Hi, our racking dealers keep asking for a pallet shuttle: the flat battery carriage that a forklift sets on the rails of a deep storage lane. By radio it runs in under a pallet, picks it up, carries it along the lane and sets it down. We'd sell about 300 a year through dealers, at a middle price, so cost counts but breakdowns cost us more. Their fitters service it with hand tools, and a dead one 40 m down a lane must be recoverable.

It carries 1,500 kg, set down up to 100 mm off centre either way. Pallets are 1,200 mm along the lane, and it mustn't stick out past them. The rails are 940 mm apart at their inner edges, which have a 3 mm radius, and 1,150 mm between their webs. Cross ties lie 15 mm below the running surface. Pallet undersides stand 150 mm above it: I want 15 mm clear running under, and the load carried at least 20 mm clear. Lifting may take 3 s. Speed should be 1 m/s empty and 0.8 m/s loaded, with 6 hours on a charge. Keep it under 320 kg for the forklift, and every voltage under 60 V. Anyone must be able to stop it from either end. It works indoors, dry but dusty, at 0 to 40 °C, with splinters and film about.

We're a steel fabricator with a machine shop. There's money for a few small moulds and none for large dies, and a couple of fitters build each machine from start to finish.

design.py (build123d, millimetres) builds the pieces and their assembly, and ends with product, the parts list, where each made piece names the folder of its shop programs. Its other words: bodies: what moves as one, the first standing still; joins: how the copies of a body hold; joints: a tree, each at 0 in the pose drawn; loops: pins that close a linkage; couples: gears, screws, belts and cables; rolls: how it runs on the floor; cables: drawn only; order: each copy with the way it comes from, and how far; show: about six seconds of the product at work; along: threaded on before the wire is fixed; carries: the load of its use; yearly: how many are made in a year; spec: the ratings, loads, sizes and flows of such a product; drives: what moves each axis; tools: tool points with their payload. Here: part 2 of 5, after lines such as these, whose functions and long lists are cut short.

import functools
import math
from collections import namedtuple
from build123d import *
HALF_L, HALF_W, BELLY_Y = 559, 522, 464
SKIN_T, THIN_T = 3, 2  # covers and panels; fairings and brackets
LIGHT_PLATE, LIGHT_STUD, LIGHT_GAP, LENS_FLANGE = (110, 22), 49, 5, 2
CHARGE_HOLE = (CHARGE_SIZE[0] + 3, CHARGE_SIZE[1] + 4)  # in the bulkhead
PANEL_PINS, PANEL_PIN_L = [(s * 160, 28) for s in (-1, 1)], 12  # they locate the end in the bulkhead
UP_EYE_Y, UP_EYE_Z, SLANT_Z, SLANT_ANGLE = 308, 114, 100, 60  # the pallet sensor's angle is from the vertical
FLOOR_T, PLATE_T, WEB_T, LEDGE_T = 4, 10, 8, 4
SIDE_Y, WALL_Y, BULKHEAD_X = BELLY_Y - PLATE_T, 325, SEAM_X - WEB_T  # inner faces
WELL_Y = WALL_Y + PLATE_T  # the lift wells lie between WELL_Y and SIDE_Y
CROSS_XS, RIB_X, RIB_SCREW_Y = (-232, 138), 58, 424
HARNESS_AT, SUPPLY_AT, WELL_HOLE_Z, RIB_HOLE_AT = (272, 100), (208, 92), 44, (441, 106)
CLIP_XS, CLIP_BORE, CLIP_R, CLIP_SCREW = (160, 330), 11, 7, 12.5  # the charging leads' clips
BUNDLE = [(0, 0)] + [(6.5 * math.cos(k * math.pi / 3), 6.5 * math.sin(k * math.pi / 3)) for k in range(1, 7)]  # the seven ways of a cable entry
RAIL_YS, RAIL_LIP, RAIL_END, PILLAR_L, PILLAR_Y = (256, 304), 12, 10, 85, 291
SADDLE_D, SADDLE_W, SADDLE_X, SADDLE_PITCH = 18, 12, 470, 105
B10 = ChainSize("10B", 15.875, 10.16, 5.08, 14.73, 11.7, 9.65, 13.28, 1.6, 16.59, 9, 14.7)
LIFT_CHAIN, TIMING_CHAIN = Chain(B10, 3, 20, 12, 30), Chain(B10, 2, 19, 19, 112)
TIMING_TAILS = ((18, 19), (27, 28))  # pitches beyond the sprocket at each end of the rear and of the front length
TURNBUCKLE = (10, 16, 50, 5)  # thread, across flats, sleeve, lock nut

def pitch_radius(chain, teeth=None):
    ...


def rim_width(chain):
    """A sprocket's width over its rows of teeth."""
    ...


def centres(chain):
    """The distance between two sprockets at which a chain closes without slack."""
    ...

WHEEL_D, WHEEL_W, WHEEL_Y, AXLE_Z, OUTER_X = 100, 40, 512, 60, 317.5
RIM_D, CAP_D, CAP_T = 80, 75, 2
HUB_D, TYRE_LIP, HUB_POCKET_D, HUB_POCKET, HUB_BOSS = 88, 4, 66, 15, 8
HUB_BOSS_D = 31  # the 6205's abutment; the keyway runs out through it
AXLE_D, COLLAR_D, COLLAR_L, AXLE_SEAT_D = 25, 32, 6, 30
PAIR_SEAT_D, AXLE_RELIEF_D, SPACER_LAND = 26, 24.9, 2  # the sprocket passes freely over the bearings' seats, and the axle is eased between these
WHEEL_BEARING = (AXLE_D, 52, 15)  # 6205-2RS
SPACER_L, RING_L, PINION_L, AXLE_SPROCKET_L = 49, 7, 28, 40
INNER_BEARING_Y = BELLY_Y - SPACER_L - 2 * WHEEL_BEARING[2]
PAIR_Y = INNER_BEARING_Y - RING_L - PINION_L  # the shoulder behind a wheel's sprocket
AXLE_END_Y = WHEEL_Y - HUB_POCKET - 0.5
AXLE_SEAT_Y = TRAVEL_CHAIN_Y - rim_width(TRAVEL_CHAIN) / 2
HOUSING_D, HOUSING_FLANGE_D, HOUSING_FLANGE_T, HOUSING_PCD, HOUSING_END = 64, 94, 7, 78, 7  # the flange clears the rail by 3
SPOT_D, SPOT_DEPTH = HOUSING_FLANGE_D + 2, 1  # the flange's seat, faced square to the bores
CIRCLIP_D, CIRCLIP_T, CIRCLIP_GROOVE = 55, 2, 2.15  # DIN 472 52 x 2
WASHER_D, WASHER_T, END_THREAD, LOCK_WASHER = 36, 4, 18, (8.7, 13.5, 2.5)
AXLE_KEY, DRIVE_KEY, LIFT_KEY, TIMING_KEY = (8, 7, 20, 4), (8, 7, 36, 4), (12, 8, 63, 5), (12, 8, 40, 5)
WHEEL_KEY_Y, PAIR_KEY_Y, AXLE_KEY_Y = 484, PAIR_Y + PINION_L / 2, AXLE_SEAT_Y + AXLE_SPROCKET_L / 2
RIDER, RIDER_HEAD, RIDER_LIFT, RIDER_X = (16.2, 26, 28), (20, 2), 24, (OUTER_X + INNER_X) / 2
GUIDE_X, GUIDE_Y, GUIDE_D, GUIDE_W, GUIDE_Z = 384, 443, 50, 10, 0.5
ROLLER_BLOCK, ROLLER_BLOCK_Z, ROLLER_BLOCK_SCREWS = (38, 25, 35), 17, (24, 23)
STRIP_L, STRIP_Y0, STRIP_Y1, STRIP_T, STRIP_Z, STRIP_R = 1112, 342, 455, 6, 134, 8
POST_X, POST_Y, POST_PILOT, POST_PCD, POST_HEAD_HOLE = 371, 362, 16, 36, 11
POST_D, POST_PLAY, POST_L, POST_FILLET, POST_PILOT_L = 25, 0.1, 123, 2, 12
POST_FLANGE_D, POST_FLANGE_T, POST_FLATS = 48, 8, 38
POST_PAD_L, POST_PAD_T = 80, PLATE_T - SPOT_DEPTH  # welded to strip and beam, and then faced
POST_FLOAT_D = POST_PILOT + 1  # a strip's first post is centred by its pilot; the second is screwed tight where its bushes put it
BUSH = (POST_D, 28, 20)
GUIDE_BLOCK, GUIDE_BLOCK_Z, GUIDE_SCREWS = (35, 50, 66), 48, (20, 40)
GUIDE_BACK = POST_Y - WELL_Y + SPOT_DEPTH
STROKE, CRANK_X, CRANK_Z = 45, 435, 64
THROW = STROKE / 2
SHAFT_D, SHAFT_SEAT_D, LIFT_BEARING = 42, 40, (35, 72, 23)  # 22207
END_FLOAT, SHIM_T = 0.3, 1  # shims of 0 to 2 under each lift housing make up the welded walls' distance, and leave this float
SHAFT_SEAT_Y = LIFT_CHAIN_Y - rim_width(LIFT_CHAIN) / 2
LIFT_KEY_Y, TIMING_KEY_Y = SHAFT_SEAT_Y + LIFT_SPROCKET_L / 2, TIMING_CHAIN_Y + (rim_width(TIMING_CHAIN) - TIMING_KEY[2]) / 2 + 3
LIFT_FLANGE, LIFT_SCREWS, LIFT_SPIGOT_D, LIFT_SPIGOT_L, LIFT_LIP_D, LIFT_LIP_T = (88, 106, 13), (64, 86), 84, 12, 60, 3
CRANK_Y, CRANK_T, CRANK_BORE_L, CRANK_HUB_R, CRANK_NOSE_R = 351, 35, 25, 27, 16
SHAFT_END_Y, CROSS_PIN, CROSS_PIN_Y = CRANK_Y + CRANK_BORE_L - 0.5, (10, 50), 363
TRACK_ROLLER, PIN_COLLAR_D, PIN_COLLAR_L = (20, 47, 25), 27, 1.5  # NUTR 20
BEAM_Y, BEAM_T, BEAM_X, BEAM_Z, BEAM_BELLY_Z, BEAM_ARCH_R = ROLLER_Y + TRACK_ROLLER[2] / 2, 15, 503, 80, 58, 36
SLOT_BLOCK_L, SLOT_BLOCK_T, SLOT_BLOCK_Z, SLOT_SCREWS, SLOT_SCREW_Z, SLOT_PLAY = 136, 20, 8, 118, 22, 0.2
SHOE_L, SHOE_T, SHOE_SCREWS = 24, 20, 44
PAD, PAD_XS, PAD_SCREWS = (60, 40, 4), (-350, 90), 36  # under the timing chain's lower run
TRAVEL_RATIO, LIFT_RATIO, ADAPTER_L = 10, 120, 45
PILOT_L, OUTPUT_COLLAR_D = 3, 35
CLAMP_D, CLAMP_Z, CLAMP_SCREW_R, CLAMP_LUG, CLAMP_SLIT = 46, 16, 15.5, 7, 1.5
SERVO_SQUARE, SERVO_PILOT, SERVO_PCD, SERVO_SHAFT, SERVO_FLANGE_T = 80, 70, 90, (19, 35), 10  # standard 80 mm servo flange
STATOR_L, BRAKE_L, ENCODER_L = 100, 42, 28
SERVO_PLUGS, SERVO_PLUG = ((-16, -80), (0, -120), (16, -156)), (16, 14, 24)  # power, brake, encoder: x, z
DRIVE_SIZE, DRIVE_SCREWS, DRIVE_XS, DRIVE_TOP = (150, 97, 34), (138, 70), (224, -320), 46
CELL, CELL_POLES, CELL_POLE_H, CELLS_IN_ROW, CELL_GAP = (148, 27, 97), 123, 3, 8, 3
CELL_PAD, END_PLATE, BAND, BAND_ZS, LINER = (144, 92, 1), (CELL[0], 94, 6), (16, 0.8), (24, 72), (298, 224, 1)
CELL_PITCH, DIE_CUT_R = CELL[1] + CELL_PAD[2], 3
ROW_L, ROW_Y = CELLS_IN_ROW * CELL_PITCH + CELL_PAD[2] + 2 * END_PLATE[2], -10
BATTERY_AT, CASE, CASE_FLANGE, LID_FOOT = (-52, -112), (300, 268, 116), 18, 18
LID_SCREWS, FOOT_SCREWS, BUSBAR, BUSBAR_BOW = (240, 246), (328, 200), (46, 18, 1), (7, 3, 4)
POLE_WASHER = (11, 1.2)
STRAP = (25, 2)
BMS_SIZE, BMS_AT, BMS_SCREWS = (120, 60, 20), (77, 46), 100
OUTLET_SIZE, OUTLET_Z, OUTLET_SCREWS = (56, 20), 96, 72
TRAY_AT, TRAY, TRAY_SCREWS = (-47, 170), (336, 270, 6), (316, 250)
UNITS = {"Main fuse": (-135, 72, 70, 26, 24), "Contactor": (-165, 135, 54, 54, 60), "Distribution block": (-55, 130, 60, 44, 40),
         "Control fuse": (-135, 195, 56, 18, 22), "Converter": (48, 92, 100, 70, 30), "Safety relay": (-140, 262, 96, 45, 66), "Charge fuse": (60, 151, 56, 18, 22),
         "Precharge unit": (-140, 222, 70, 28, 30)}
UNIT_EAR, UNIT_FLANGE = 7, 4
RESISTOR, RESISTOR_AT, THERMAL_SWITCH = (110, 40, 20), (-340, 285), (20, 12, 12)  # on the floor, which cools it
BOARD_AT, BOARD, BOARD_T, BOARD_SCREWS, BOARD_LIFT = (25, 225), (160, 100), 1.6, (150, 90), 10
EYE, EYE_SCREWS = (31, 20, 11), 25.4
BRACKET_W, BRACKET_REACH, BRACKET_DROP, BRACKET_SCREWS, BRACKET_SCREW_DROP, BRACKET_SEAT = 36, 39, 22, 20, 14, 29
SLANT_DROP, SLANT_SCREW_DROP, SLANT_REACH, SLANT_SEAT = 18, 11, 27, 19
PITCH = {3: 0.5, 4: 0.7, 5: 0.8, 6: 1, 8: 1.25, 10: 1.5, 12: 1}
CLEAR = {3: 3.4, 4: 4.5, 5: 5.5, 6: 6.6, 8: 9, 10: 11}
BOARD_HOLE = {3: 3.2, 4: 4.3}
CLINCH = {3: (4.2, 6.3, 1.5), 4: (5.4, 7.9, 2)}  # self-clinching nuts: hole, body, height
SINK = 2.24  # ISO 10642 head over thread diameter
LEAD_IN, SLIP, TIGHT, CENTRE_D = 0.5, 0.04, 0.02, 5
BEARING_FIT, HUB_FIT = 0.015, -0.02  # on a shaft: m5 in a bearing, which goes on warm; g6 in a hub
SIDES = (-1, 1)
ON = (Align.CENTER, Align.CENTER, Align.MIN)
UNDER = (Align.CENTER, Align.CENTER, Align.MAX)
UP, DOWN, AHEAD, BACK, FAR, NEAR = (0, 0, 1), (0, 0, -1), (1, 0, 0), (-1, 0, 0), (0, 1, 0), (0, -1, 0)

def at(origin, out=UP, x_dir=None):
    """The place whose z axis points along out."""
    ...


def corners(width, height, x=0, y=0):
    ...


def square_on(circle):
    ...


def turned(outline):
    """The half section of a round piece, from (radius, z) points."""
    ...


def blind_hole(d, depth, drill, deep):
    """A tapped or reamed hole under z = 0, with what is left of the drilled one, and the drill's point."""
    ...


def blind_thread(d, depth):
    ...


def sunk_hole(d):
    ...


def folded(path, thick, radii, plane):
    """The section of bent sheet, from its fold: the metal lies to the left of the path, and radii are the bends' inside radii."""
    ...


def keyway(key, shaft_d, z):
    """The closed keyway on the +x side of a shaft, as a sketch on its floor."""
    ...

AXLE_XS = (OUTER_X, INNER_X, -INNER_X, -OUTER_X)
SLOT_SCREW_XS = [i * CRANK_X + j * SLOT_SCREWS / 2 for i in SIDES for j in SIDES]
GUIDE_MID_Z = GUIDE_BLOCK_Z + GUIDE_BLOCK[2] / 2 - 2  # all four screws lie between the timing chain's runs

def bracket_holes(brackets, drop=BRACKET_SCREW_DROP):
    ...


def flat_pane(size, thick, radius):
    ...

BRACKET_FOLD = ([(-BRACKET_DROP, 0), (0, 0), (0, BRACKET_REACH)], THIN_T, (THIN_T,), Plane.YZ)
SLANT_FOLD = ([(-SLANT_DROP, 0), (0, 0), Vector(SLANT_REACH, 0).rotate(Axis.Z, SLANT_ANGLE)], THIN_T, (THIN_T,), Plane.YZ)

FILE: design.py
def make_angle_bracket():
    """Its back lies on z = 0, and what it carries on y = 0."""
    with BuildPart() as bracket:
        extrude(folded(*BRACKET_FOLD), amount=BRACKET_W / 2, both=True)
        with Locations(*bracket_holes([(0, 0)])):
            Hole(CLEAR[4] / 2)
        with Locations(at((0, 0, BRACKET_SEAT), FAR, AHEAD)):
            Hole(CLINCH[4][0] / 2)
            with GridLocations(EYE_SCREWS, 0, 2, 1):
                Hole(CLINCH[3][0] / 2)
    return bracket.part


SLANT_FACE = Rot(SLANT_ANGLE, 0, 0) * Pos(0, SLANT_SEAT) * Rot(0, 180, 0)


def make_slant_bracket():
    """Aims the pallet sensor along the lane: it meets a bare pallet's top 0.3 m ahead of the nose, and a load 1 m high at 1.7 m."""
    with BuildPart() as bracket:
        extrude(folded(*SLANT_FOLD), amount=BRACKET_W / 2, both=True)
        with Locations(*bracket_holes([(0, 0)], SLANT_SCREW_DROP)):
            Hole(CLEAR[4] / 2)
        with Locations(SLANT_FACE):
            with GridLocations(EYE_SCREWS, 0, 2, 1):
                Hole(CLINCH[3][0] / 2)
    return bracket.part


# ---------------------------------------------------------------- wheels

HOUSING_BACK = INNER_BEARING_Y - HOUSING_END - BELLY_Y  # z = 0 is the side plate's outer face
HOUSING_GROOVES = (INNER_BEARING_Y - BELLY_Y - CIRCLIP_GROOVE, 0)
HOUSING_OUTSIDE = [(HOUSING_D / 2 - 1, HOUSING_BACK), (HOUSING_D / 2 - SLIP / 2, HOUSING_BACK + 1), (HOUSING_D / 2 - SLIP / 2, -SPOT_DEPTH), (HOUSING_FLANGE_D / 2, -SPOT_DEPTH), (HOUSING_FLANGE_D / 2, HOUSING_FLANGE_T)]
HOUSING_INSIDE = [(WHEEL_BEARING[1] / 2 + 1, HOUSING_FLANGE_T), (WHEEL_BEARING[1] / 2, HOUSING_FLANGE_T - 1), (WHEEL_BEARING[1] / 2, HOUSING_BACK)]


def make_wheel_housing():
    with BuildPart() as housing:
        revolve(turned(HOUSING_OUTSIDE + HOUSING_INSIDE), Axis.Z)
        with Locations(*[(0, 0, z) for z in HOUSING_GROOVES]):
            Cylinder(CIRCLIP_D / 2, CIRCLIP_GROOVE, align=ON, mode=Mode.SUBTRACT)
        with Locations(*[(x, y, HOUSING_FLANGE_T) for x, y in square_on(HOUSING_PCD)]):
            sunk_hole(6)
    return housing.part


def seats(d, shoulder, step, end):
    """A shaft's end: the bearing's seat from the shoulder, then the hub's, over which the bearing passes freely."""
    bearing, hub = (d + BEARING_FIT) / 2, (d + HUB_FIT) / 2
    return [(bearing, shoulder), (bearing, step), (hub, step), (hub, end - 1), (hub - 1, end)]


def axle_rounds(shoulder):
    """An axle's ground diameters from its shoulder to the wheel's end, each with its two distances from the shuttle's middle."""
    seat, eased = AXLE_D + BEARING_FIT, INNER_BEARING_Y + WHEEL_BEARING[2] + SPACER_LAND
    steps = [(PAIR_SEAT_D + HUB_FIT, PAIR_Y + PINION_L - LEAD_IN)] * (shoulder == PAIR_Y)
    steps += [(seat, eased), (AXLE_RELIEF_D, eased + SPACER_L - 2 * SPACER_LAND), (seat, BELLY_Y), (AXLE_D + HUB_FIT, AXLE_END_Y)]
    return [(d, start, end) for (d, end), start in zip(steps, [shoulder, *[end for _, end in steps]])]


def axle_end(shoulder):
    """The outline of those rounds, with the lead-in at the end."""
    *steps, (r, end) = [(d / 2, z) for d, *span in axle_rounds(shoulder) for z in span]
    return [*steps, (r, end - 1), (r - 1, end)]


WHEEL_KEYWAY, PAIR_KEYWAY = (AXLE_D, WHEEL_KEY_Y), (PAIR_SEAT_D, PAIR_KEY_Y)
DRIVE_AXLE_HALF = [(COLLAR_D / 2, AXLE_SEAT_Y), (AXLE_SEAT_D / 2, AXLE_SEAT_Y), (AXLE_SEAT_D / 2, PAIR_Y - LEAD_IN), (AXLE_SEAT_D / 2 - LEAD_IN, PAIR_Y), *axle_end(PAIR_Y)]
DRIVE_AXLE_KEYS = [(AXLE_KEY, d, s * y) for d, y in (WHEEL_KEYWAY, PAIR_KEYWAY) for s in SIDES] + [(DRIVE_KEY, AXLE_SEAT_D, AXLE_KEY_Y)]


def make_drive_axle():
    with BuildPart() as axle:
        revolve(turned([(0, -AXLE_END_Y), *[(r, -z) for r, z in DRIVE_AXLE_HALF[::-1]], *DRIVE_AXLE_HALF, (0, AXLE_END_Y)]), Axis.Z)
        for key, d, z in DRIVE_AXLE_KEYS:
            extrude(keyway(key, d, z), amount=key[1], mode=Mode.SUBTRACT)
        with Locations((0, 0, AXLE_END_Y), at((0, 0, -AXLE_END_Y), DOWN)):
            add(blind_thread(8, END_THREAD), mode=Mode.SUBTRACT)
    return axle.part


def stub_outline(shoulder):
    """From the collar to the wheel's end; z = 0 is the shoulder."""
    return [(COLLAR_D / 2, -COLLAR_L), (COLLAR_D / 2, 0), *[(r, z - shoulder) for r, z in axle_end(shoulder)]]


def stub_axle(shoulder, keys):
    with BuildPart() as axle:
        revolve(turned([(0, -COLLAR_L), *stub_outline(shoulder), (0, AXLE_END_Y - shoulder)]), Axis.Z)
        for d, y in keys:
            extrude(keyway(AXLE_KEY, d, y - shoulder), amount=AXLE_KEY[1], mode=Mode.SUBTRACT)
        with Locations((0, 0, AXLE_END_Y - shoulder)):
            add(blind_thread(8, END_THREAD), mode=Mode.SUBTRACT)
    return axle.part


def make_driven_stub():
    return stub_axle(PAIR_Y, (WHEEL_KEYWAY, PAIR_KEYWAY))


def make_idler_stub():
    return stub_axle(INNER_BEARING_Y, (WHEEL_KEYWAY,))


SPACER_BORE = AXLE_D + 0.2


def ring(bore, outside, length):
    with BuildPart() as part:
        Cylinder(outside / 2, length, align=ON)
        Hole(bore / 2)
    return part.part


def make_bearing_spacer():
    return ring(SPACER_BORE, COLLAR_D, SPACER_L)


def make_sprocket_spacer():
    return ring(SPACER_BORE, COLLAR_D, RING_L)


def make_end_washer():
    return ring(CLEAR[8], WASHER_D, WASHER_T)


def make_pinion_washer():
    """Its screw lies flush, so that the lift's gear motor comes out past the timing chain."""
    with BuildPart() as washer:
        Cylinder(COLLAR_D / 2, WEB_T, align=ON)
        with Locations((0, 0, WEB_T)):
            sunk_hole(8)
    return washer.part


# z = 0 is the wheel's outer face
HUB_RIM = [(RIM_D / 2, 0), (RIM_D / 2, -TYRE_LIP), (HUB_D / 2, -TYRE_LIP), (HUB_D / 2, TYRE_LIP - WHEEL_W), (RIM_D / 2, TYRE_LIP - WHEEL_W), (RIM_D / 2, -WHEEL_W)]
HUB_BACK = [(HUB_BOSS_D / 2, -WHEEL_W), (HUB_BOSS_D / 2, -WHEEL_W - HUB_BOSS)]
HUB_BORE = AXLE_D
HUB_INSIDE = [(CAP_D / 2 + 0.3, 0), (CAP_D / 2 + 0.3, -CAP_T), (HUB_POCKET_D / 2 + 1, -CAP_T), (HUB_POCKET_D / 2, -CAP_T - 1), (HUB_POCKET_D / 2, -HUB_POCKET), (HUB_BORE / 2, -HUB_POCKET)]
BARB, BARB_Z, BARB_GROOVE, HUB_KEY_TOP = 0.5, -8, 3, AXLE_D / 2 + 3.3
FINGER_W, PRY_NOTCH, PRY_RELIEF, PRY_ANGLE = 8, (2, 8), (6, 8, 1), 135


def make_wheel_hub():
    back = -WHEEL_W - HUB_BOSS
    with BuildPart() as hub:
        revolve(turned([*HUB_RIM, *HUB_BACK, (HUB_BORE / 2 + LEAD_IN, back), (HUB_BORE / 2, back + LEAD_IN), *HUB_INSIDE[::-1]]), Axis.Z)
        with Locations((0, 0, BARB_Z)):
            Cylinder(HUB_POCKET_D / 2 + 1, BARB_GROOVE, align=UNDER, mode=Mode.SUBTRACT)  # the cap snaps in here
        Box(HUB_KEY_TOP, AXLE_KEY[0], -back, align=(Align.MIN, Align.CENTER, Align.MAX), mode=Mode.SUBTRACT)
    return hub.part


def make_tyre():
    crown = WHEEL_W / 2 * math.tan(math.radians(1))
    with BuildPart() as tyre:
        revolve(turned([*HUB_RIM, (WHEEL_D / 2 - crown, -WHEEL_W), (WHEEL_D / 2, -WHEEL_W / 2), (WHEEL_D / 2 - crown, 0)]), Axis.Z)
        fillet(tyre.edges().filter_by(GeomType.CIRCLE).filter_by(lambda e: abs(e.radius - WHEEL_D / 2 + crown) < 0.01), 1)
    return tyre.part


PRY_AT = Rot(0, 0, PRY_ANGLE) * Pos(CAP_D / 2, 0, -CAP_T)


def make_wheel_cap():
    """Four fingers snap into the hub's groove; a blade goes through the notch and under the rim to lift it."""
    r, wall, tip = HUB_POCKET_D / 2 - 0.1, 1.4, BARB_Z - BARB_GROOVE + 0.3
    skirt = [(r, -CAP_T), (r - 0.06, BARB_Z + 0.06), (r + BARB, BARB_Z - BARB), (r + BARB, BARB_Z - 1), (r - 0.4, tip), (r - wall + 0.15, tip), (r - wall, -CAP_T)]
    with BuildPart() as cap:
        revolve(turned(skirt), Axis.Z)
        with BuildSketch(Plane.XY.offset(-CAP_T)):
            Rectangle(CAP_D, FINGER_W)
            Rectangle(FINGER_W, CAP_D)
        extrude(amount=tip, taper=1, mode=Mode.INTERSECT)
        Cone(CAP_D / 2, CAP_D / 2 - 0.1, CAP_T, align=UNDER)
        with Locations(PRY_AT):
            for size in ((*PRY_NOTCH, CAP_T), PRY_RELIEF):
                Box(2 * size[0], *size[1:], align=ON, mode=Mode.SUBTRACT)
    return cap.part


RIDER_PIN = [(RIDER[0] / 2 - 0.1 - LEAD_IN, 0), (RIDER[0] / 2 - 0.1, LEAD_IN), (RIDER[0] / 2 - 0.1, RIDER[2] + 0.2), (RIDER_HEAD[0] / 2, RIDER[2] + 0.2), (RIDER_HEAD[0] / 2, RIDER[2] + RIDER_HEAD[1])]


def make_rider_pin():
    """Its foot stands on the inner wall at z = 0."""
    with BuildPart() as pin:
        revolve(turned([(0, 0), *RIDER_PIN, (0, RIDER_PIN[-1][1])]), Axis.Z)
        with Locations(at((0, 0, 0), DOWN)):
            add(blind_thread(8, END_THREAD), mode=Mode.SUBTRACT)
    return pin.part


def make_chain_rider():
    return ring(*RIDER)


def make_roller_block():
    """Its back lies on y = 0."""
    length, depth, height = ROLLER_BLOCK
    with BuildPart() as block:
        Box(length, depth, height, align=(Align.CENTER, Align.MIN, Align.MIN))
        with Locations((0, SIDE_Y - GUIDE_Y)):
            Hole(10 / 2)
        with Locations(*[at((s * ROLLER_BLOCK_SCREWS[0] / 2, 0, ROLLER_BLOCK_SCREWS[1]), NEAR) for s in SIDES]):
            add(blind_thread(6, 13), mode=Mode.SUBTRACT)
    return block.part


# ---------------------------------------------------------------- lift

SHAFT_STEP_Y = WELL_Y + SHIM_T + LIFT_FLANGE[2] - LIFT_LIP_T
SHAFT_SHOULDER_Y = SHAFT_STEP_Y - LIFT_BEARING[2]
SHAFT_END = seats(LIFT_BEARING[0], SHAFT_SHOULDER_Y, SHAFT_STEP_Y, SHAFT_END_Y)
SHAFT_PLAIN_END = [(SHAFT_D / 2, SHAFT_SHOULDER_Y), *SHAFT_END]
SHAFT_KEYED_END = [(SHAFT_D / 2, SHAFT_SEAT_Y), (SHAFT_SEAT_D / 2, SHAFT_SEAT_Y), (SHAFT_SEAT_D / 2, SHAFT_SHOULDER_Y - LEAD_IN), (SHAFT_SEAT_D / 2 - LEAD_IN, SHAFT_SHOULDER_Y), *SHAFT_END]
SHAFT_KEYS = [(LIFT_KEY, LIFT_KEY_Y), (TIMING_KEY, TIMING_KEY_Y)]


def make_lift_shaft():
    centre = [(CENTRE_D / 2, SHAFT_END_Y), (0, SHAFT_END_Y - CENTRE_D / 2 * math.sqrt(3))]  # it is ground between centres
    with BuildPart() as shaft:
        revolve(turned([*[(r, -z) for r, z in (SHAFT_PLAIN_END + centre)[::-1]], *SHAFT_KEYED_END, *centre]), Axis.Z)
        for key, z in SHAFT_KEYS:
            extrude(keyway(key, SHAFT_SEAT_D, z), amount=key[1], mode=Mode.SUBTRACT)
        with Locations(*[at((0, 0, s * CROSS_PIN_Y), AHEAD) for s in SIDES]):
            Hole(CROSS_PIN[0] / 2)
    return shaft.part


LIFT_SEAT_D, LIFT_SEAT_L = LIFT_BEARING[1], LIFT_SPIGOT_L + LIFT_FLANGE[2] - LIFT_LIP_T + END_FLOAT  # H7: the outer ring slides


def make_lift_housing():
    """Its flange lies on z = 0."""
    with BuildPart() as housing:
        with BuildSketch():
            RectangleRounded(*LIFT_FLANGE[:2], 8)
        extrude(amount=LIFT_FLANGE[2])
        Cylinder((LIFT_SPIGOT_D - SLIP) / 2, LIFT_SPIGOT_L, align=UNDER)
        with Locations((0, 0, -LIFT_SPIGOT_L)):
            Cylinder(LIFT_SEAT_D / 2, LIFT_SEAT_L, align=ON, mode=Mode.SUBTRACT)
        chamfer(housing.edges().group_by(Axis.Z)[0], LEAD_IN)
        Hole(LIFT_LIP_D / 2)
        with GridLocations(*LIFT_SCREWS, 2, 2):
            Hole(CLEAR[8] / 2)
    return housing.part


def make_lift_shim():
    """The pack of shims is drawn as one"""
    with BuildPart() as shim:
        add(flat_pane(LIFT_FLANGE[:2], SHIM_T, 8))
        Hole(LIFT_SPIGOT_D / 2 + 0.25)
        with GridLocations(*LIFT_SCREWS, 2, 2):
            Hole(CLEAR[8] / 2)
    return shim.part


PIN_TOP = CRANK_T + PIN_COLLAR_L + TRACK_ROLLER[2] - 0.3
CRANK_BORE = LIFT_BEARING[0]


def crank_outline():
    lean = math.asin((CRANK_HUB_R - CRANK_NOSE_R) / THROW)
    way = Vector(math.sin(lean), math.cos(lean))
    hub, nose = way * CRANK_HUB_R, Vector(THROW, 0) + way * CRANK_NOSE_R
    with BuildSketch() as outline:
        with BuildLine():
            ThreePointArc((hub.X, -hub.Y), (-CRANK_HUB_R, 0), hub)
            Line(hub, nose)
            ThreePointArc(nose, (THROW + CRANK_NOSE_R, 0), (nose.X, -nose.Y))
            Line((nose.X, -nose.Y), (hub.X, -hub.Y))
        make_face()
    return outline.sketch


def make_crank():
    with BuildPart() as crank:
        extrude(crank_outline(), amount=CRANK_T, dir=UP)
        with Locations((THROW, 0, CRANK_T)):
            Cylinder(PIN_COLLAR_D / 2, PIN_COLLAR_L, align=ON)
            Cylinder(TRACK_ROLLER[0] / 2, PIN_TOP - CRANK_T, align=ON)
        Cylinder(CRANK_BORE / 2, CRANK_BORE_L, align=ON, mode=Mode.SUBTRACT)
        rims = crank.edges().filter_by(GeomType.CIRCLE)
        chamfer([rims.group_by(Axis.Z)[-1][0], rims.group_by(Axis.Z)[0].sort_by(SortBy.RADIUS)[1]], LEAD_IN)
        with Locations((THROW, 0, PIN_TOP)):
            add(blind_thread(8, END_THREAD), mode=Mode.SUBTRACT)
        with Locations(at((0, 0, CROSS_PIN_Y - CRANK_Y), AHEAD)):
            Hole((CROSS_PIN[0] - TIGHT) / 2)
    return crank.part


SLOT_W, SLOT_SPAN, SLOT_Z = TRACK_ROLLER[1] + SLOT_PLAY, STROKE + 2, CRANK_Z - THROW - SLOT_PLAY / 2
# A strip goes on from above, slot blocks and all: their gates pass the bare crank pins. The rollers work between x = 0 and -THROW, where the jaw
# keeps the strip captive. For service the cranks are run a quarter turn back, which brings the rollers into the gates.
GATE_X0, GATE_X1 = -TRACK_ROLLER[0] / 2 - 1, (SLOT_SPAN + SLOT_W) / 2


def make_slot_block():
    """y is the height over the belly with the strip down."""
    x, foot = SLOT_BLOCK_L / 2, SLOT_SCREWS / 2 - 8
    jaw = [(-x, SLOT_SCREW_Z), (-foot, SLOT_SCREW_Z), (-foot, SLOT_BLOCK_Z + 6), (6 - foot, SLOT_BLOCK_Z), (GATE_X0 - 3, SLOT_BLOCK_Z), (GATE_X0, SLOT_BLOCK_Z + 3), (GATE_X0, SLOT_Z)]
    leg = [(GATE_X1, SLOT_Z), (GATE_X1, SLOT_SCREW_Z + 3), (GATE_X1 + 3, SLOT_SCREW_Z), (x, SLOT_SCREW_Z)]
    with BuildPart() as block:
        with BuildSketch():
            Polygon(*jaw, *leg, (x, BEAM_Z), (-x, BEAM_Z), align=None)
            with Locations((0, SLOT_Z)):
                SlotCenterToCenter(SLOT_SPAN, SLOT_W, mode=Mode.SUBTRACT)
        extrude(amount=SLOT_BLOCK_T)
        with Locations(*[at((s * SLOT_SCREWS / 2, BEAM_Z, SLOT_BLOCK_T / 2), FAR) for s in SIDES]):
            Hole(CLEAR[6] / 2)
    return block.part


def make_lift_beam():
    """y is the height over the belly with the strip down."""
    half = [(RIB_X + 40, BEAM_BELLY_Z), (RIB_X + 70, BEAM_Z), (BEAM_X, BEAM_Z), (BEAM_X, STRIP_Z)]
    with BuildPart() as beam:
        with BuildSketch():
            Polygon(*half, *[(-x, y) for x, y in half[::-1]], align=None)
            with Locations(*[(x, AXLE_Z) for x in AXLE_XS]):
                Circle(BEAM_ARCH_R, mode=Mode.SUBTRACT)
        extrude(amount=BEAM_T)
        with Locations(*[at((x, BEAM_Z, BEAM_T / 2), NEAR) for x in SLOT_SCREW_XS]):
            add(blind_thread(6, 14), mode=Mode.SUBTRACT)
    return beam.part


POST_PAD_BACK, POST_PAD_STEP = POST_Y - BEAM_Y + BEAM_T / 2, -POST_FLATS / 2 - 2


def make_post_pad():
    """Carries the strip's twist from the beam to a post when a pallet bears on one edge; its origin lies on the post's axis, under the strip."""
    with BuildPart() as pad:
        with Locations((0, POST_PAD_BACK)):
            Box(POST_PAD_L, POST_FLATS / 2 - POST_PAD_BACK, PLATE_T, align=(Align.CENTER, Align.MIN, Align.MAX))
        with Locations((0, POST_PAD_STEP, -POST_PAD_T)):
            Box(POST_PAD_L, POST_FLANGE_D, SPOT_DEPTH, align=(Align.CENTER, Align.MIN, Align.MAX), mode=Mode.SUBTRACT)  # the post's seat
        Hole(POST_FLOAT_D / 2)
        with Locations(*square_on(POST_PCD)):
            Hole(CLEAR[6] / 2)
    return pad.part


def make_lifting_strip():
    """Its origin lies between the two posts."""
    with BuildPart() as strip:
        with BuildSketch():
            with Locations((0, POST_Y - (STRIP_Y0 + STRIP_Y1) / 2)):
                RectangleRounded(STRIP_L, STRIP_Y1 - STRIP_Y0, STRIP_R)
        extrude(amount=STRIP_T)
        for s, pilot in zip(SIDES, (POST_PILOT, POST_FLOAT_D)):
            with Locations((s * POST_X, 0)):
                Hole(pilot / 2)
                with Locations(*square_on(POST_PCD)):
                    Hole(POST_HEAD_HOLE / 2)  # the screws' heads bear on the pad
    return strip.part


# z = 0 is the pad's face
POST_STEM = [(POST_D / 2 - 1, -POST_L), ((POST_D - POST_PLAY) / 2, 2 - POST_L), ((POST_D - POST_PLAY) / 2, -POST_FLANGE_T), (POST_FLANGE_D / 2, -POST_FLANGE_T)]
POST_HEAD = [(POST_PILOT / 2 - LEAD_IN, POST_PILOT_L), ((POST_PILOT - SLIP) / 2, POST_PILOT_L - LEAD_IN), ((POST_PILOT - SLIP) / 2, 0), (POST_FLANGE_D / 2, 0)]


def make_guide_post():
    with BuildPart() as post:
        revolve(turned([(0, -POST_L), *POST_STEM, *POST_HEAD[::-1], (0, POST_PILOT_L)]), Axis.Z)
        fillet(post.edges().filter_by(GeomType.CIRCLE).filter_by_position(Axis.Z, -POST_FLANGE_T, -POST_FLANGE_T).sort_by(SortBy.RADIUS)[0], POST_FILLET)
        Box(2 * POST_FLANGE_D, POST_FLATS, 3 * POST_L, mode=Mode.INTERSECT)
        with Locations(*square_on(POST_PCD)):
            Hole(6 / 2)
    return post.part


def make_guide_block():
    """The bore is the z axis; the back lies toward +y."""
    width, depth, height = GUIDE_BLOCK
    back = at((0, GUIDE_BACK, GUIDE_MID_Z - GUIDE_BLOCK_Z), FAR, AHEAD)
    with BuildPart() as block:
        with Locations((0, GUIDE_BACK)):
            Box(width, depth, height, align=(Align.CENTER, Align.MAX, Align.MIN))
        Hole(BUSH[1] / 2)
        chamfer(block.edges().filter_by(GeomType.CIRCLE), LEAD_IN)
        with Locations(back):
            with GridLocations(*GUIDE_SCREWS, 2, 2):
                add(blind_thread(6, 10.5), mode=Mode.SUBTRACT)
            with GridLocations(0, GUIDE_SCREWS[1], 1, 2):
                add(blind_hole(6 - TIGHT, 9, 5.8, 10), mode=Mode.SUBTRACT)  # reamed for the dowels
    return block.part


def make_chain_shoe():
    """Lies between the timing chain's runs and carries the upper one; its back is x = 0."""
    with BuildPart() as shoe:
        with BuildSketch():
            with Locations((SHOE_L / 2, 0)):
                RectangleRounded(SHOE_L, 2 * pitch_radius(TIMING_CHAIN) - B10.high - 0.4, 8)
        extrude(amount=SHOE_T)
        with Locations(*[at((0, s * SHOE_SCREWS / 2, SHOE_T / 2), AHEAD) for s in SIDES]):
            Hole(CLEAR[6] / 2)
    return shoe.part


def make_chain_pad():
    """Keeps the timing chain's lower run off the floor."""
    with BuildPart() as pad:
        add(flat_pane(PAD[:2], PAD[2], 4))
        with Locations(*[(s * PAD_SCREWS / 2, 0, PAD[2]) for s in SIDES]):
            sunk_hole(4)
    return pad.part


# ---------------------------------------------------------------- battery and electrics


def hat(half):
    """The fold of a section that is the same to both sides, from its right half."""
    return [*[(-u, v) for u, v in half[::-1]], *half]


LID_X = CASE[0] / 2 + 1 + THIN_T
CASE_FOLD = (hat([(CASE[1] / 2, 0), (CASE[1] / 2, CASE[2]), (CASE[1] / 2 - CASE_FLANGE, CASE[2])]), THIN_T, [THIN_T] * 4, Plane.YZ)
LID_FOLD = (hat([(LID_X, CASE[2] + THIN_T), (LID_X, THIN_T), (LID_X + LID_FOOT, THIN_T)])[::-1], THIN_T, [THIN_T] * 4, Plane.XZ)


def make_battery_case():
    length, width, height = CASE
    with BuildPart() as case:
        extrude(folded(*CASE_FOLD), amount=length / 2, both=True)
        with BuildSketch(Plane.XZ.offset(-width / 2)):
            with Locations((0, OUTLET_Z)):
                RectangleRounded(OUTLET_SIZE[0] + 1, OUTLET_SIZE[1] + 1, 1)
                with GridLocations(OUTLET_SCREWS, 0, 2, 1):
                    Circle(CLINCH[4][0] / 2)
            with Locations(BMS_AT):
                with GridLocations(BMS_SCREWS, 0, 2, 1):
                    Circle(CLEAR[4] / 2)
        extrude(amount=THIN_T, mode=Mode.SUBTRACT)
        with Locations((0, 0, height)):
            with GridLocations(*LID_SCREWS, 2, 2):
                Cylinder(CLINCH[4][0] / 2, THIN_T, align=UNDER, mode=Mode.SUBTRACT)
    return case.part


def make_battery_lid():
    with BuildPart() as lid:
        extrude(folded(*LID_FOLD), amount=CASE[1] / 2, both=True)
        with GridLocations(*LID_SCREWS, 2, 2):
            Hole(CLEAR[4] / 2)
        with GridLocations(*FOOT_SCREWS, 2, 2):
            Hole(CLEAR[5] / 2)  # wide, for the four bends between them
    return lid.part


BUSBAR_FOLD = (hat([(BUSBAR_BOW[1], BUSBAR_BOW[2]), (BUSBAR_BOW[0], 0), (BUSBAR[0] / 2, 0)]), BUSBAR[2], [BUSBAR[2]] * 4, Plane.XZ)


def make_busbar():
    """Its bow lets the cells move without loading their poles."""
    with BuildPart() as busbar:
        extrude(folded(*BUSBAR_FOLD), amount=BUSBAR[1] / 2, both=True)
        with GridLocations(CELL_PITCH, 0, 2, 1):
            Hole(CLEAR[6] / 2)
    return busbar.part


def make_cell_pad():
    """Drawn as the bands squeeze it"""
    return flat_pane(CELL_PAD[:2], CELL_PAD[2], DIE_CUT_R)


def make_cell_end_plate():
    return flat_pane(END_PLATE[:2], END_PLATE[2], 3)

def make_battery_liner():
    """One lies under the cells, and one under the lid, over the poles."""
    return flat_pane(LINER[:2], LINER[2], DIE_CUT_R)


def unit_holes(name):
    x, y, length = UNITS[name][:3]
    return [(x + s * (length / 2 + UNIT_EAR), y) for s in SIDES]


def make_electrics_tray():
    with BuildPart() as tray:
        with BuildSketch():
            RectangleRounded(*TRAY[:2], 6)
        extrude(amount=TRAY[2])
        with GridLocations(*TRAY_SCREWS, 2, 2):
            Hole(CLEAR[4] / 2)
        with Locations(*[(x - TRAY_AT[0], y - TRAY_AT[1]) for name in UNITS for x, y in unit_holes(name)]):
            Hole(4 / 2)
        with Locations(*[(x + BOARD_AT[0] - TRAY_AT[0], y + BOARD_AT[1] - TRAY_AT[1]) for x, y in BOARD_HOLES]):
            Hole(3 / 2)
    return tray.part


BOARD_HOLES = [*corners(*BOARD_SCREWS), (0, -BOARD_SCREWS[1] / 2 + 14), (0, BOARD_SCREWS[1] / 2 - 14)]
LIGHT_HOLES = [(s * LIGHT_STUD, 0) for s in SIDES]


def bare_board(size, holes, screw):
    with BuildPart() as board:
        Box(*size, BOARD_T, align=ON)
        with Locations(*holes):
            Hole(BOARD_HOLE[screw] / 2)
    return board.part


def make_controller_board():
    return bare_board(BOARD, BOARD_HOLES, 3)


def make_light_board():
    return bare_board(LIGHT_PLATE, LIGHT_HOLES, 4)


# ---------------------------------------------------------------- standard parts


def hex_socket(top, across, depth):
    with BuildSketch(Plane.XY.offset(top - depth)) as socket:
        RegularPolygon(across / 2, 6, major_radius=False)
    return socket.sketch


def shank(d, length):
    tip = min(0.6, 0.12 * d)
    return [(0, -length), (d / 2 - tip, -length), (d / 2, tip - length)]


def make_cap_screw(d, length):
    head, key = {3: (5.5, 2.5), 4: (7, 3), 5: (8.5, 4), 6: (10, 5), 8: (13, 6), 10: (16, 8)}[d]  # ISO 4762
    with BuildPart() as screw:
        revolve(turned([*shank(d, length), (d / 2, 0), (head / 2, 0), (head / 2, 0.9 * d), (0.45 * head, d), (0, d)]), Axis.Z)
        extrude(hex_socket(d, key, 0.55 * d), amount=d, mode=Mode.SUBTRACT)
    return screw.part


def make_sunk_screw(d, length):
    cone, key = (SINK - 1) * d / 2, {4: 2.5, 6: 4, 8: 5, 10: 6}[d]  # ISO 10642
    with BuildPart() as screw:
        revolve(turned([*shank(d, length), (d / 2, -cone), (SINK * d / 2, 0), (0, 0)]), Axis.Z)
        extrude(hex_socket(0, key, 0.44 * d), amount=d, mode=Mode.SUBTRACT)
    return screw.part


def make_button_screw(d, length):
    head, high, key = {3: (5.7, 1.65, 2), 4: (7.6, 2.2, 2.5), 5: (9.5, 2.75, 3), 6: (10.5, 3.3, 4)}[d]  # ISO 7380
    with BuildPart() as screw:
        revolve(turned([*shank(d, length), (d / 2, 0), (head / 2, 0), (head / 2, 0.15 * high), (0.42 * head, 0.6 * high), (0.23 * head, high), (0, high)]), Axis.Z)
        extrude(hex_socket(high, key, 0.6 * high), amount=d, mode=Mode.SUBTRACT)
    return screw.part


def make_pole_screw():
    """z = 0 is the underside of its captive spring washer."""
    with BuildPart() as screw:
        Cylinder(POLE_WASHER[0] / 2, POLE_WASHER[1], align=ON)
        with Locations((0, 0, POLE_WASHER[1])):
            add(make_button_screw(5, 8))
    return screw.part


def make_panel_pin():
    with BuildPart() as pin:
        revolve(turned([*shank(6, PANEL_PIN_L), (3, PANEL_PIN_L - 3), (2, PANEL_PIN_L), (0, PANEL_PIN_L)]), Axis.Z)
        extrude(hex_socket(PANEL_PIN_L, 2.5, 3), amount=3, mode=Mode.SUBTRACT)
    return pin.part


def make_set_screw(d, length):
    with BuildPart() as screw:  # ISO 4026
        revolve(turned([*shank(d, length), (d / 2, 0), (0, 0)]), Axis.Z)
        extrude(hex_socket(0, d / 2, d / 2), amount=d, mode=Mode.SUBTRACT)
    return screw.part


def make_hex_bolt(d, length, across, high):
    with BuildPart() as bolt:  # ISO 4017
        extrude(hex_socket(0, across, 0), amount=high)
        revolve(turned([*shank(d, length), (d / 2, 0), (0, 0)]), Axis.Z)
    return bolt.part


def make_nut(d, across, high):
    with BuildPart() as nut:
        extrude(hex_socket(0, across, 0), amount=high)
        Hole(d / 2)
    return nut.part


def make_clinch_nut(d):
    """Its body stands on the sheet at z = 0."""
    shank_d, body_d, high = CLINCH[d]
    with BuildPart() as nut:
        Cylinder(body_d / 2, high, align=ON)
        Cylinder(shank_d / 2, 0.9, align=UNDER)
        Hole(d / 2)
    return nut.part


def make_standoff(d, across, length, depth, stud=0):
    with BuildPart() as standoff:
        extrude(hex_socket(0, across, 0), amount=length)
        with Locations((0, 0, length)):
            Cylinder(d / 2, depth, align=UNDER, mode=Mode.SUBTRACT)
        if stud:
            Cylinder(d / 2, stud, align=UNDER)
        else:
            Cylinder(d / 2, depth, align=ON, mode=Mode.SUBTRACT)
    return standoff.part


def make_weld_stud(d, length):
    with BuildPart() as stud:  # ISO 13918 PT
        Cylinder((d + 1.5) / 2, 1, align=ON)
        Cylinder(d / 2 - 0.33 * PITCH[d], 2, align=ON)
        with Locations((0, 0, 2)):
            Cylinder(d / 2, length - 2, align=ON)
        chamfer(stud.edges().group_by(Axis.Z)[-1], 0.6 * PITCH[d])
    return stud.part


def make_dowel(d, length):
    with BuildPart() as dowel:  # ISO 2338
        Cylinder(d / 2, length, align=ON)
        chamfer(dowel.edges().filter_by(GeomType.CIRCLE), d / 10)
    return dowel.part


def make_key(key):
    with BuildPart() as part:  # DIN 6885 A
        with BuildSketch():
            SlotOverall(key[2], key[0])
        extrude(amount=key[1])
        chamfer(part.edges().group_by(Axis.Z)[0] + part.edges().group_by(Axis.Z)[-1], 0.3)
    return part.part


def make_circlip():
    r, wide, gap = CIRCLIP_D / 2, 4.7, 7.6  # DIN 472 52 x 2
    with BuildPart() as clip:
        with BuildSketch():
            Circle(r)
            with Locations((0, -0.2 * wide)):
                Circle(r - 0.8 * wide, mode=Mode.SUBTRACT)
            with Locations((-6.3, 4.2 - r), (6.3, 4.2 - r)):
                Circle(2.6)
                Circle(1.25, mode=Mode.SUBTRACT)
            Rectangle(gap, 2 * r, align=(Align.CENTER, Align.MAX), mode=Mode.SUBTRACT)
        extrude(amount=CIRCLIP_T)
    return clip.part


def race_d(bearing):
    return bearing[0] + 0.32 * (bearing[1] - bearing[0])


def make_inner_ring(bearing):
    with BuildPart() as inner:
        add(ring(bearing[0], race_d(bearing), bearing[2]))
        with Locations((0, 0, bearing[2] / 2)):
            Torus(race_d(bearing) / 2, bearing[2] / 8 + 0.1, mode=Mode.SUBTRACT)  # the raceway
    return inner.part


def make_outer_ring(bearing):
    with BuildPart() as outer:
        add(ring(race_d(bearing) + 0.2, *bearing[1:]))
        with Locations((0, 0, bearing[2] / 2)):
            Torus(race_d(bearing) / 2, bearing[2] / 8)  # the balls or rollers
        chamfer(outer.edges().filter_by(GeomType.CIRCLE).group_by(SortBy.RADIUS)[-1], 0.3)
    return outer.part


def make_guide_bush():
    with BuildPart() as bush:
        add(ring(*BUSH))
        chamfer(bush.edges().filter_by(GeomType.CIRCLE), 0.3)
    return bush.part


def make_grommet(hole, wall, *bores):
    lip, flange = 2.2, 0.58 * hole
    with BuildPart() as grommet:
        revolve(turned([(0, lip), (flange - 1, lip), (flange, 0), (hole / 2, 0), (hole / 2, -wall), (flange, -wall), (flange - 1, -wall - lip), (0, -wall - lip)]), Axis.Z)
        for way, bore in zip(BUNDLE, bores):
            with Locations(way):
                Hole(bore / 2)
    return grommet.part


def make_harness_saddle():
    """Its foot lies on z = 0, with the screw at the origin; the harness runs along x. Its lining is drawn as the cables squeeze it"""
    r, y = SADDLE_D / 2, HARNESS_AT[0] - PILLAR_Y
    with BuildPart() as saddle:
        with BuildSketch(Plane.YZ):
            with Locations((y, 0)):
                Rectangle(SADDLE_W / 2 - y, THIN_T, align=Align.MIN)
            with Locations((y, r)):
                for radius, mode in ((r + THIN_T, Mode.ADD), (r, Mode.SUBTRACT)):
                    Circle(radius, mode=mode)
                    Rectangle(2 * radius, r, align=(Align.CENTER, Align.MAX), mode=mode)
            split(bisect_by=Plane.ZX)
        extrude(amount=SADDLE_W / 2, both=True)
        Hole(CLEAR[4] / 2)
    return saddle.part


def make_cable_clip():
    """Lies on z = 0 with its loop along x and its leg along +y."""
    with BuildPart() as clip:
        with BuildSketch(Plane.YZ):
            Rectangle(CLIP_SCREW + 5, THIN_T, align=Align.MIN)
            with Locations((0, CLIP_R)):
                Circle(CLIP_R)
                Circle(CLIP_BORE / 2, mode=Mode.SUBTRACT)
        extrude(amount=5, both=True)
        with Locations((0, CLIP_SCREW)):
            Hole(CLEAR[4] / 2)
    return clip.part


def make_blanking_plug():
    """Shuts the charging socket's opening in the rear bulkhead."""
    lip = 2
    with BuildPart() as plug:
        with BuildSketch():
            RectangleRounded(*CHARGE_HOLE, 3)
        extrude(amount=-WEB_T)
        with BuildSketch(Plane.XY, Plane.XY.offset(-WEB_T - lip)):
            RectangleRounded(CHARGE_HOLE[0] + 2 * lip, CHARGE_HOLE[1] + 2 * lip, 3 + lip)
        extrude(amount=lip)
    return plug.part


GUIDE_STUD_L, GUIDE_HEAD = 16, 2.2


def make_guide_stud():
    """z = 0 is the shoulder under its block; its head is sunk in the roller."""
    low = GUIDE_Z - ROLLER_BLOCK_Z
    head, top = low + GUIDE_HEAD - 0.2, low + GUIDE_W + 0.2
    with BuildPart() as stud:
        revolve(turned([(0, low), (9, low), (9, head), (6, head), (6, top), (9, top), (9, 0), (5, 0), (5, GUIDE_STUD_L), (0, GUIDE_STUD_L)]), Axis.Z)
        extrude(hex_socket(low, 5, 0), amount=5, mode=Mode.SUBTRACT)
    return stud.part


def make_guide_roller():
    with BuildPart() as roller:
        add(ring(12.1, GUIDE_D, GUIDE_W))
        chamfer(roller.edges().group_by(Axis.Z)[0].sort_by(SortBy.RADIUS)[-1], LEAD_IN)
        Cylinder(9.5, GUIDE_HEAD, align=ON, mode=Mode.SUBTRACT)
    return roller.part


def make_track_roller_core():
    bore, _, wide = TRACK_ROLLER
    r = PIN_COLLAR_D / 2
    with BuildPart() as core:
        revolve(turned([(bore / 2, 0), (r + 4, 0), (r + 4, 2), (r, 2), (r, wide - 2), (r + 4, wide - 2), (r + 4, wide), (bore / 2, wide)]), Axis.Z)
    return core.part


def make_track_roller():
    _, d, wide = TRACK_ROLLER
    r = PIN_COLLAR_D / 2 + 0.05
    with BuildPart() as roller:
        revolve(turned([(r, 2.1), (r + 4.2, 2.1), (r + 4.2, 0.5), (d / 2 - 1, 0.5), (d / 2, 1.5), (d / 2, wide - 1.5), (d / 2 - 1, wide - 0.5), (r + 4.2, wide - 0.5), (r + 4.2, wide - 2.1), (r, wide - 2.1)]), Axis.Z)
    return roller.part


# ---------------------------------------------------------------- chains and sprockets


def set_screw_z(chain, length):
    return length - 8 - rim_width(chain) / 2


def make_sprocket(chain, teeth, bore, key, hub, length, set_screw=False):
    """The teeth are centred on z = 0, the hub points along +z; the keyway and a tooth gap lie toward +x."""
    size = chain.size
    p, seat, flank = pitch_radius(chain, teeth), 0.505 * size.roller, 0.12 * size.roller * (teeth + 2)
    tip_r, spread = p + 0.3 * size.roller, math.radians(70 - 45 / teeth)
    end = Vector(p - seat * math.cos(spread), seat * math.sin(spread))
    centre = Vector(p - (seat + flank) * math.cos(spread), (seat + flank) * math.sin(spread))
    turn = math.atan2(centre.Y, centre.X) - math.acos((centre.length ** 2 + tip_r ** 2 - flank ** 2) / (2 * centre.length * tip_r))
    tip = Vector(tip_r * math.cos(turn), tip_r * math.sin(turn))
    back = -rim_width(chain) / 2
    flip = lambda v: Vector(v.X, -v.Y)
    with BuildPart() as sprocket:
        with BuildSketch(*[Plane.XY.offset(back + row * size.row) for row in range(chain.rows)]):
            with BuildLine():
                for k in range(teeth):
                    a, b, c, d, e, f = [v.rotate(Axis.Z, 360 * k / teeth) for v in (flip(tip), flip(end), Vector(p - seat, 0), end, tip, flip(tip).rotate(Axis.Z, 360 / teeth))]
                    RadiusArc(a, b, -flank)
                    ThreePointArc(b, c, d)
                    RadiusArc(d, e, -flank)
                    Line(e, f)
            make_face()
        extrude(amount=size.tooth)
        with Locations((0, 0, back)):
            Cylinder(hub / 2, length, align=ON)
            Cylinder(bore / 2, length, align=ON, mode=Mode.SUBTRACT)
            Box(bore / 2 + key[1] - key[3] + 0.3, key[0], length, align=(Align.MIN, Align.CENTER, Align.MIN), mode=Mode.SUBTRACT)
        if set_screw:
            with Locations(at((0, 0, set_screw_z(chain, length)), AHEAD)):
                Cylinder(6 / 2, hub, align=ON, mode=Mode.SUBTRACT)
    return sprocket.part


def chain_pins(chain):
    """Where the pins lie: the sprocket is at the origin with a pin on top of it, the pinion toward +x."""
    size, _, teeth1, teeth2, links = chain
    r1, r2, span = pitch_radius(chain), pitch_radius(chain, teeth2), centres(chain)
    a = math.asin((r1 - r2) / span)
    run, wrap = span * math.cos(a) / size.pitch, teeth2 * (0.5 - a / math.pi)
    pins = []
    for k in range(links):
        s = (k - teeth1 * a / (2 * math.pi)) % links
        if s < run:
            pins.append(Vector(r1 * math.sin(a), r1 * math.cos(a)) + Vector(math.cos(a), -math.sin(a)) * s * size.pitch)
        elif s < run + wrap:
            pins.append(Vector(span, 0) + Vector(0, r2).rotate(Axis.Z, -math.degrees(a) - (s - run) * 360 / teeth2))
        elif s < 2 * run + wrap:
            pins.append(Vector(span + r2 * math.sin(a), -r2 * math.cos(a)) - Vector(math.cos(a), math.sin(a)) * (s - run - wrap) * size.pitch)
        else:
            pins.append(Vector(0, -r1).rotate(Axis.Z, math.degrees(a) - (s - 2 * run - wrap) * 360 / teeth1))
    return pins


def length_pins(chain, upper, lower):
    """The pins of an open length that lies round a sprocket of odd teeth at the origin, with its two tails toward +x."""
    r, pitch = pitch_radius(chain), chain.size.pitch
    wrap = [Vector(0, r).rotate(Axis.Z, k * 360 / chain.teeth) for k in range(chain.teeth // 2 + 1)]
    return [*[Vector(k * pitch, r) for k in range(upper, 0, -1)], *wrap, *[Vector((k + 0.5) * pitch, -r) for k in range(lower + 1)]]


def seated_pin(chain, toward):
    """The direction from the pinion to a pin that sits in it, for a chain that runs toward +x or -x."""
    pin = max(chain_pins(chain), key=lambda v: v.X) - Vector(centres(chain), 0)
    return Vector(toward * pin.X, 0, pin.Y).normalized()


def link_plate(size, z):
    with BuildSketch(Plane.XY.offset(z)) as plate:
        SlotCenterToCenter(size.pitch, size.high)
        with GridLocations(0, size.waist + size.pitch, 1, 2):
            Circle(size.pitch / 2, mode=Mode.SUBTRACT)
    return plate.sketch


def row_middles(chain):
    return [(row - (chain.rows - 1) / 2) * chain.size.row for row in range(chain.rows)]


def chain_links(chain, pins):
    """Inner and outer links in turn from pin to pin; a connecting link is drawn like the others"""
    size, middles = chain.size, row_middles(chain)
    half = middles[-1] + size.over / 2 + 0.05
    with BuildPart() as inner:
        for z in middles:
            for side in SIDES:
                extrude(link_plate(size, z + side * size.inside / 2), amount=side * (size.over - size.inside) / 2)
            with Locations((-size.pitch / 2, 0, z), (size.pitch / 2, 0, z)):
                Cylinder(size.roller / 2, size.inside)
        with GridLocations(size.pitch, 0, 2, 1):
            Hole(size.pin / 2 + 0.04)
    with BuildPart() as outer:
        for z in (-half - size.plate, half):
            extrude(link_plate(size, z), amount=size.plate)
        for z in middles[1:]:
            extrude(link_plate(size, z - size.row / 2), amount=(size.row - size.over) / 2 - 0.05, both=True)
        with GridLocations(size.pitch, 0, 2, 1):
            Cylinder(size.pin / 2, 2 * (half + size.plate) + 2.5)
    places = [at((p + q) / 2, UP, q - p) for p, q in zip(pins, pins[1:])]
    return [solid.moved(place) for k, place in enumerate(places) for solid in (inner, outer)[k % 2].part.solids()]


def make_chain(chain):
    pins = chain_pins(chain)
    return Part(Compound(chain_links(chain, pins + pins[:1])).wrapped)


def make_turnbuckle(chain, span):
    """Along x between the two pins that it joins: anchors with a right- and a left-hand stud, the sleeve and its lock nuts."""
    size, (d, across, sleeve, nut) = chain.size, TURNBUCKLE
    wide = (chain.rows - 1) * size.row + size.over + 3 * size.plate
    with BuildPart() as turnbuckle:
        with Locations((span / 2 - size.pitch / 2, 0)):
            Box(2 * size.pitch, size.high, wide)
        with Locations(*[(span / 2, 0, z) for z in row_middles(chain)]):
            Box(size.pitch + 1, size.high, size.over + 0.1, mode=Mode.SUBTRACT)
        with Locations((span / 2, 0)):
            Cylinder(size.pin / 2, wide)
        with Locations(at((0, 0, 0), AHEAD, UP)):
            Cylinder(d / 2, span / 2 - size.pitch, align=ON)
            add(make_nut(d, across, sleeve / 2))
            with Locations(Pos(0, 0, sleeve / 2) * Rot(0, 0, 30)):
                add(make_nut(d, across, nut))
        mirror(about=Plane.YZ)
    return turnbuckle.part


def make_timing_chain():
    rear = length_pins(TIMING_CHAIN, *TIMING_TAILS[0])
    front = [Vector(2 * CRANK_X, 0) - pin for pin in length_pins(TIMING_CHAIN, *TIMING_TAILS[1])]
    turnbuckles = [Pos((p + q) / 2) * make_turnbuckle(TIMING_CHAIN, (q - p).length).solid() for p, q in ((rear[0], front[-1]), (rear[-1], front[0]))]
    return Part(Compound([*chain_links(TIMING_CHAIN, rear), *chain_links(TIMING_CHAIN, front), *turnbuckles]).wrapped)


# ---------------------------------------------------------------- gear motors


def make_reducer_case(reducer):
    """z = 0 is the mounting face; the output points along +z."""
    d, length, square, pilot, circle, screw = reducer[:6]
    back = -length - ADAPTER_L
    with BuildPart() as case:
        Cylinder(d / 2, length, align=UNDER)
        chamfer(case.edges().filter_by(GeomType.CIRCLE), 1)
        Cylinder(pilot / 2, PILOT_L, align=ON)
        with BuildSketch(Plane.XY.offset(-length)):
            RectangleRounded(square, square, 10)
        extrude(amount=-ADAPTER_L)
        bore = [(0, PILOT_L), (OUTPUT_COLLAR_D / 2 + 0.05, PILOT_L), (OUTPUT_COLLAR_D / 2 + 0.05, -24), (30, -24), (30, -41), (7.05, -41), (7.05, back + 44), (CLAMP_D / 2 + 1, back + 44), (CLAMP_D / 2 + 1, back + 4), (SERVO_PILOT / 2 + 0.02, back + 4), (SERVO_PILOT / 2 + 0.02, back), (0, back)]
        revolve(turned(bore), Axis.Z, mode=Mode.SUBTRACT)
        with Locations(*square_on(circle)):
            Cylinder(screw / 2, 2 * screw + 2, align=UNDER, mode=Mode.SUBTRACT)
        with Locations(*[(x, y, back) for x, y in square_on(SERVO_PCD)]):
            Cylinder(6 / 2, 14, align=ON, mode=Mode.SUBTRACT)
        with Locations(clamp_seat(reducer)):
            Cylinder(10 / 2, square, align=ON, mode=Mode.SUBTRACT)  # the key reaches the hub's screw here
    return case.part


def make_reducer_output(reducer):
    shaft, key, collar, seat = reducer[6:]
    end = collar + seat - 0.5
    with BuildPart() as output:
        revolve(turned([(0, -40), (29, -40), (29, -24.1), (OUTPUT_COLLAR_D / 2, -24.1), (OUTPUT_COLLAR_D / 2, collar), (shaft / 2, collar), (shaft / 2, end - 1), (shaft / 2 - 1, end), (0, end)]), Axis.Z)
        extrude(keyway(key, shaft, collar + key[2] / 2 + 2), amount=key[1])  # its key
        with Locations((0, 0, end)):
            Cylinder(8 / 2, END_THREAD + 2, align=UNDER, mode=Mode.SUBTRACT)
    return output.part


def clamp_seat(reducer):
    """Where the head of the clamping hub's screw bears."""
    return at((CLAMP_SCREW_R, CLAMP_LUG, CLAMP_Z - reducer[1] - ADAPTER_L), FAR)


def make_reducer_input(reducer):
    """Sun shaft and the slit hub that grips the servo's shaft."""
    back = -reducer[1] - ADAPTER_L
    d, length = SERVO_SHAFT
    with BuildPart() as sun:
        revolve(turned([(0, -40.2), (7, -40.2), (7, back + 43.9), (CLAMP_D / 2, back + 43.9), (CLAMP_D / 2, back + 8), (d / 2, back + 8), (d / 2, back + length), (0, back + length)]), Axis.Z)
        with Locations((0, 0, back)):
            Box(CLAMP_D, CLAMP_SLIT, 2 * CLAMP_Z - 8, align=(Align.MIN, Align.CENTER, Align.MIN), mode=Mode.SUBTRACT)
        with Locations((0, 0, back + 2 * CLAMP_Z - 8)):
            Box(CLAMP_D, CLAMP_D, CLAMP_SLIT, align=(Align.MIN, Align.CENTER, Align.MIN), mode=Mode.SUBTRACT)
        with Locations(clamp_seat(reducer)):
            Cylinder(9.5 / 2, CLAMP_D, align=ON, mode=Mode.SUBTRACT)
            Cylinder(CLEAR[5] / 2, CLAMP_LUG, align=UNDER, mode=Mode.SUBTRACT)
            Cylinder(5 / 2, CLAMP_D, align=UNDER, mode=Mode.SUBTRACT)
    return sun.part


def servo_section(z):
    with BuildSketch(Plane.XY.offset(z)) as section:
        Rectangle(SERVO_SQUARE, SERVO_SQUARE)
        with Locations(*corners(SERVO_SQUARE, SERVO_SQUARE)):
            RectangleRounded(31, 31, 7, mode=Mode.SUBTRACT)  # the key reaches the flange's screws here
    return section.sketch


def servo_plug(k):
    with Locations((SERVO_PLUGS[k][0], SERVO_SQUARE / 2, SERVO_PLUGS[k][1])):
        Box(*SERVO_PLUG, align=(Align.CENTER, Align.MIN, Align.CENTER))


def make_servo_stator():
    """z = 0 is the flange's face; the shaft points along +z."""
    with BuildPart() as stator:
        with BuildSketch():
            RectangleRounded(SERVO_SQUARE, SERVO_SQUARE, 5)
        extrude(amount=-SERVO_FLANGE_T)
        with Locations(*square_on(SERVO_PCD)):
            Hole(CLEAR[6] / 2)
        extrude(servo_section(-SERVO_FLANGE_T), amount=SERVO_FLANGE_T - STATOR_L)
        Cylinder(SERVO_PILOT / 2, 3, align=ON)
        servo_plug(0)
        r = SERVO_SHAFT[0] / 2 + 0.05
        revolve(turned([(0, 3), (r, 3), (r, -14), (20.5, -14), (20.5, 12 - STATOR_L), (7.55, 12 - STATOR_L), (7.55, -STATOR_L), (0, -STATOR_L)]), Axis.Z, mode=Mode.SUBTRACT)
    return stator.part


def make_servo_rotor():
    r, length = SERVO_SHAFT[0] / 2, SERVO_SHAFT[1]
    tail = -STATOR_L - BRAKE_L - 10
    with BuildPart() as rotor:
        revolve(turned([(0, length), (r - 0.5, length), (r, length - 0.5), (r, -14.1), (20, -14.1), (20, 12.1 - STATOR_L), (7.5, 12.1 - STATOR_L), (7.5, tail), (0, tail)]), Axis.Z)
    return rotor.part


def make_servo_brake():
    with BuildPart() as brake:
        extrude(servo_section(-STATOR_L), amount=-BRAKE_L)
        servo_plug(1)
        Cylinder(7.6, 2 * (STATOR_L + BRAKE_L), align=UNDER, mode=Mode.SUBTRACT)
    return brake.part


def make_servo_encoder():
    with BuildPart() as encoder:
        extrude(servo_section(-STATOR_L - BRAKE_L), amount=-ENCODER_L)
        servo_plug(2)
        Cylinder(8, STATOR_L + BRAKE_L + 12, align=UNDER, mode=Mode.SUBTRACT)
    return encoder.part


DRIVE_PLUGS = {"motor": (-28, -32, 32), "brake": (2, -32, 14), "encoder": (28, -32, 22), "supply": (0, 0, 26), "control": (0, 32, 24), "safety": (40, 32, 18), "resistor": (-40, 32, 14)}  # x, y, length


def make_servo_drive():
    with BuildPart() as drive:
        with BuildSketch():
            RectangleRounded(*DRIVE_SIZE[:2], 3)
        extrude(amount=UNIT_FLANGE)
        with GridLocations(*DRIVE_SCREWS, 2, 2):
            Hole(CLEAR[4] / 2)
        Box(DRIVE_SIZE[0] - 24, DRIVE_SIZE[1], DRIVE_SIZE[2], align=ON)
        for x, y, length in DRIVE_PLUGS.values():
            with Locations((x, y)):
                Box(length, 14, DRIVE_TOP - FLOOR_T, align=ON)  # keyed plugs in their sockets
    return drive.part


def make_brake_resistor():
    length, width, _ = RESISTOR
    with BuildPart() as resistor:
        add(flat_pane((length + 4 * UNIT_EAR - 2, width), UNIT_FLANGE, 3))
        with GridLocations(length + 2 * UNIT_EAR, 0, 2, 1):
            Hole(CLEAR[4] / 2)
        Box(*RESISTOR, align=ON)
        with Locations((0, width / 2, RESISTOR[2])):
            Box(*THERMAL_SWITCH, align=(Align.CENTER, Align.MIN, Align.MAX))
    return resistor.part


# ---------------------------------------------------------------- cells, switchgear and sensors


def make_cell():
    with BuildPart() as cell:
        Box(*CELL, align=ON)
        fillet(cell.edges().filter_by(Axis.Z), 2)
        with Locations((0, 0, CELL[2])):
            with GridLocations(CELL_POLES, 0, 2, 1):
                Box(16, 14, CELL_POLE_H, align=ON)
                Cylinder(5 / 2, 2 * CELL_POLE_H + 2, mode=Mode.SUBTRACT)
    return cell.part


def make_cell_band():
    with BuildPart() as band:
        with BuildSketch():
            RectangleRounded(CELL[0] + 2 * BAND[1], ROW_L + 2 * BAND[1], BAND[1])
            Rectangle(CELL[0], ROW_L, mode=Mode.SUBTRACT)
        extrude(amount=BAND[0] / 2, both=True)
    return band.part


LUG_L, LUG_D = 21, 6.5


def make_cable_lug():
    """Its barrel points along +x."""
    with BuildPart() as lug:
        with BuildSketch():
            with Locations((2, 0)):
                SlotOverall(16, 11)
        extrude(amount=BUSBAR[2])
        with Locations(at((8, 0, LUG_D / 2), AHEAD)):
            Cylinder(LUG_D / 2, LUG_L - 8, align=ON)
        Hole(5.3 / 2)
    return lug.part


def make_pack_fuse():
    with BuildPart() as fuse:
        add(flat_pane((CELL_PITCH + 12, 12), BUSBAR[2], 2))
        with GridLocations(CELL_PITCH, 0, 2, 1):
            Hole(CLEAR[5] / 2)
        Box(11, 16, 7, align=ON)
    return fuse.part


def make_battery_strap():
    with BuildPart() as strap:
        with BuildSketch():
            RectangleRounded(STRAP[0], CASE[1] - 4, 5)
        extrude(amount=STRAP[1])
        with GridLocations(0, LID_SCREWS[1], 1, 2):
            Hole(CLEAR[4] / 2)
    return strap.part
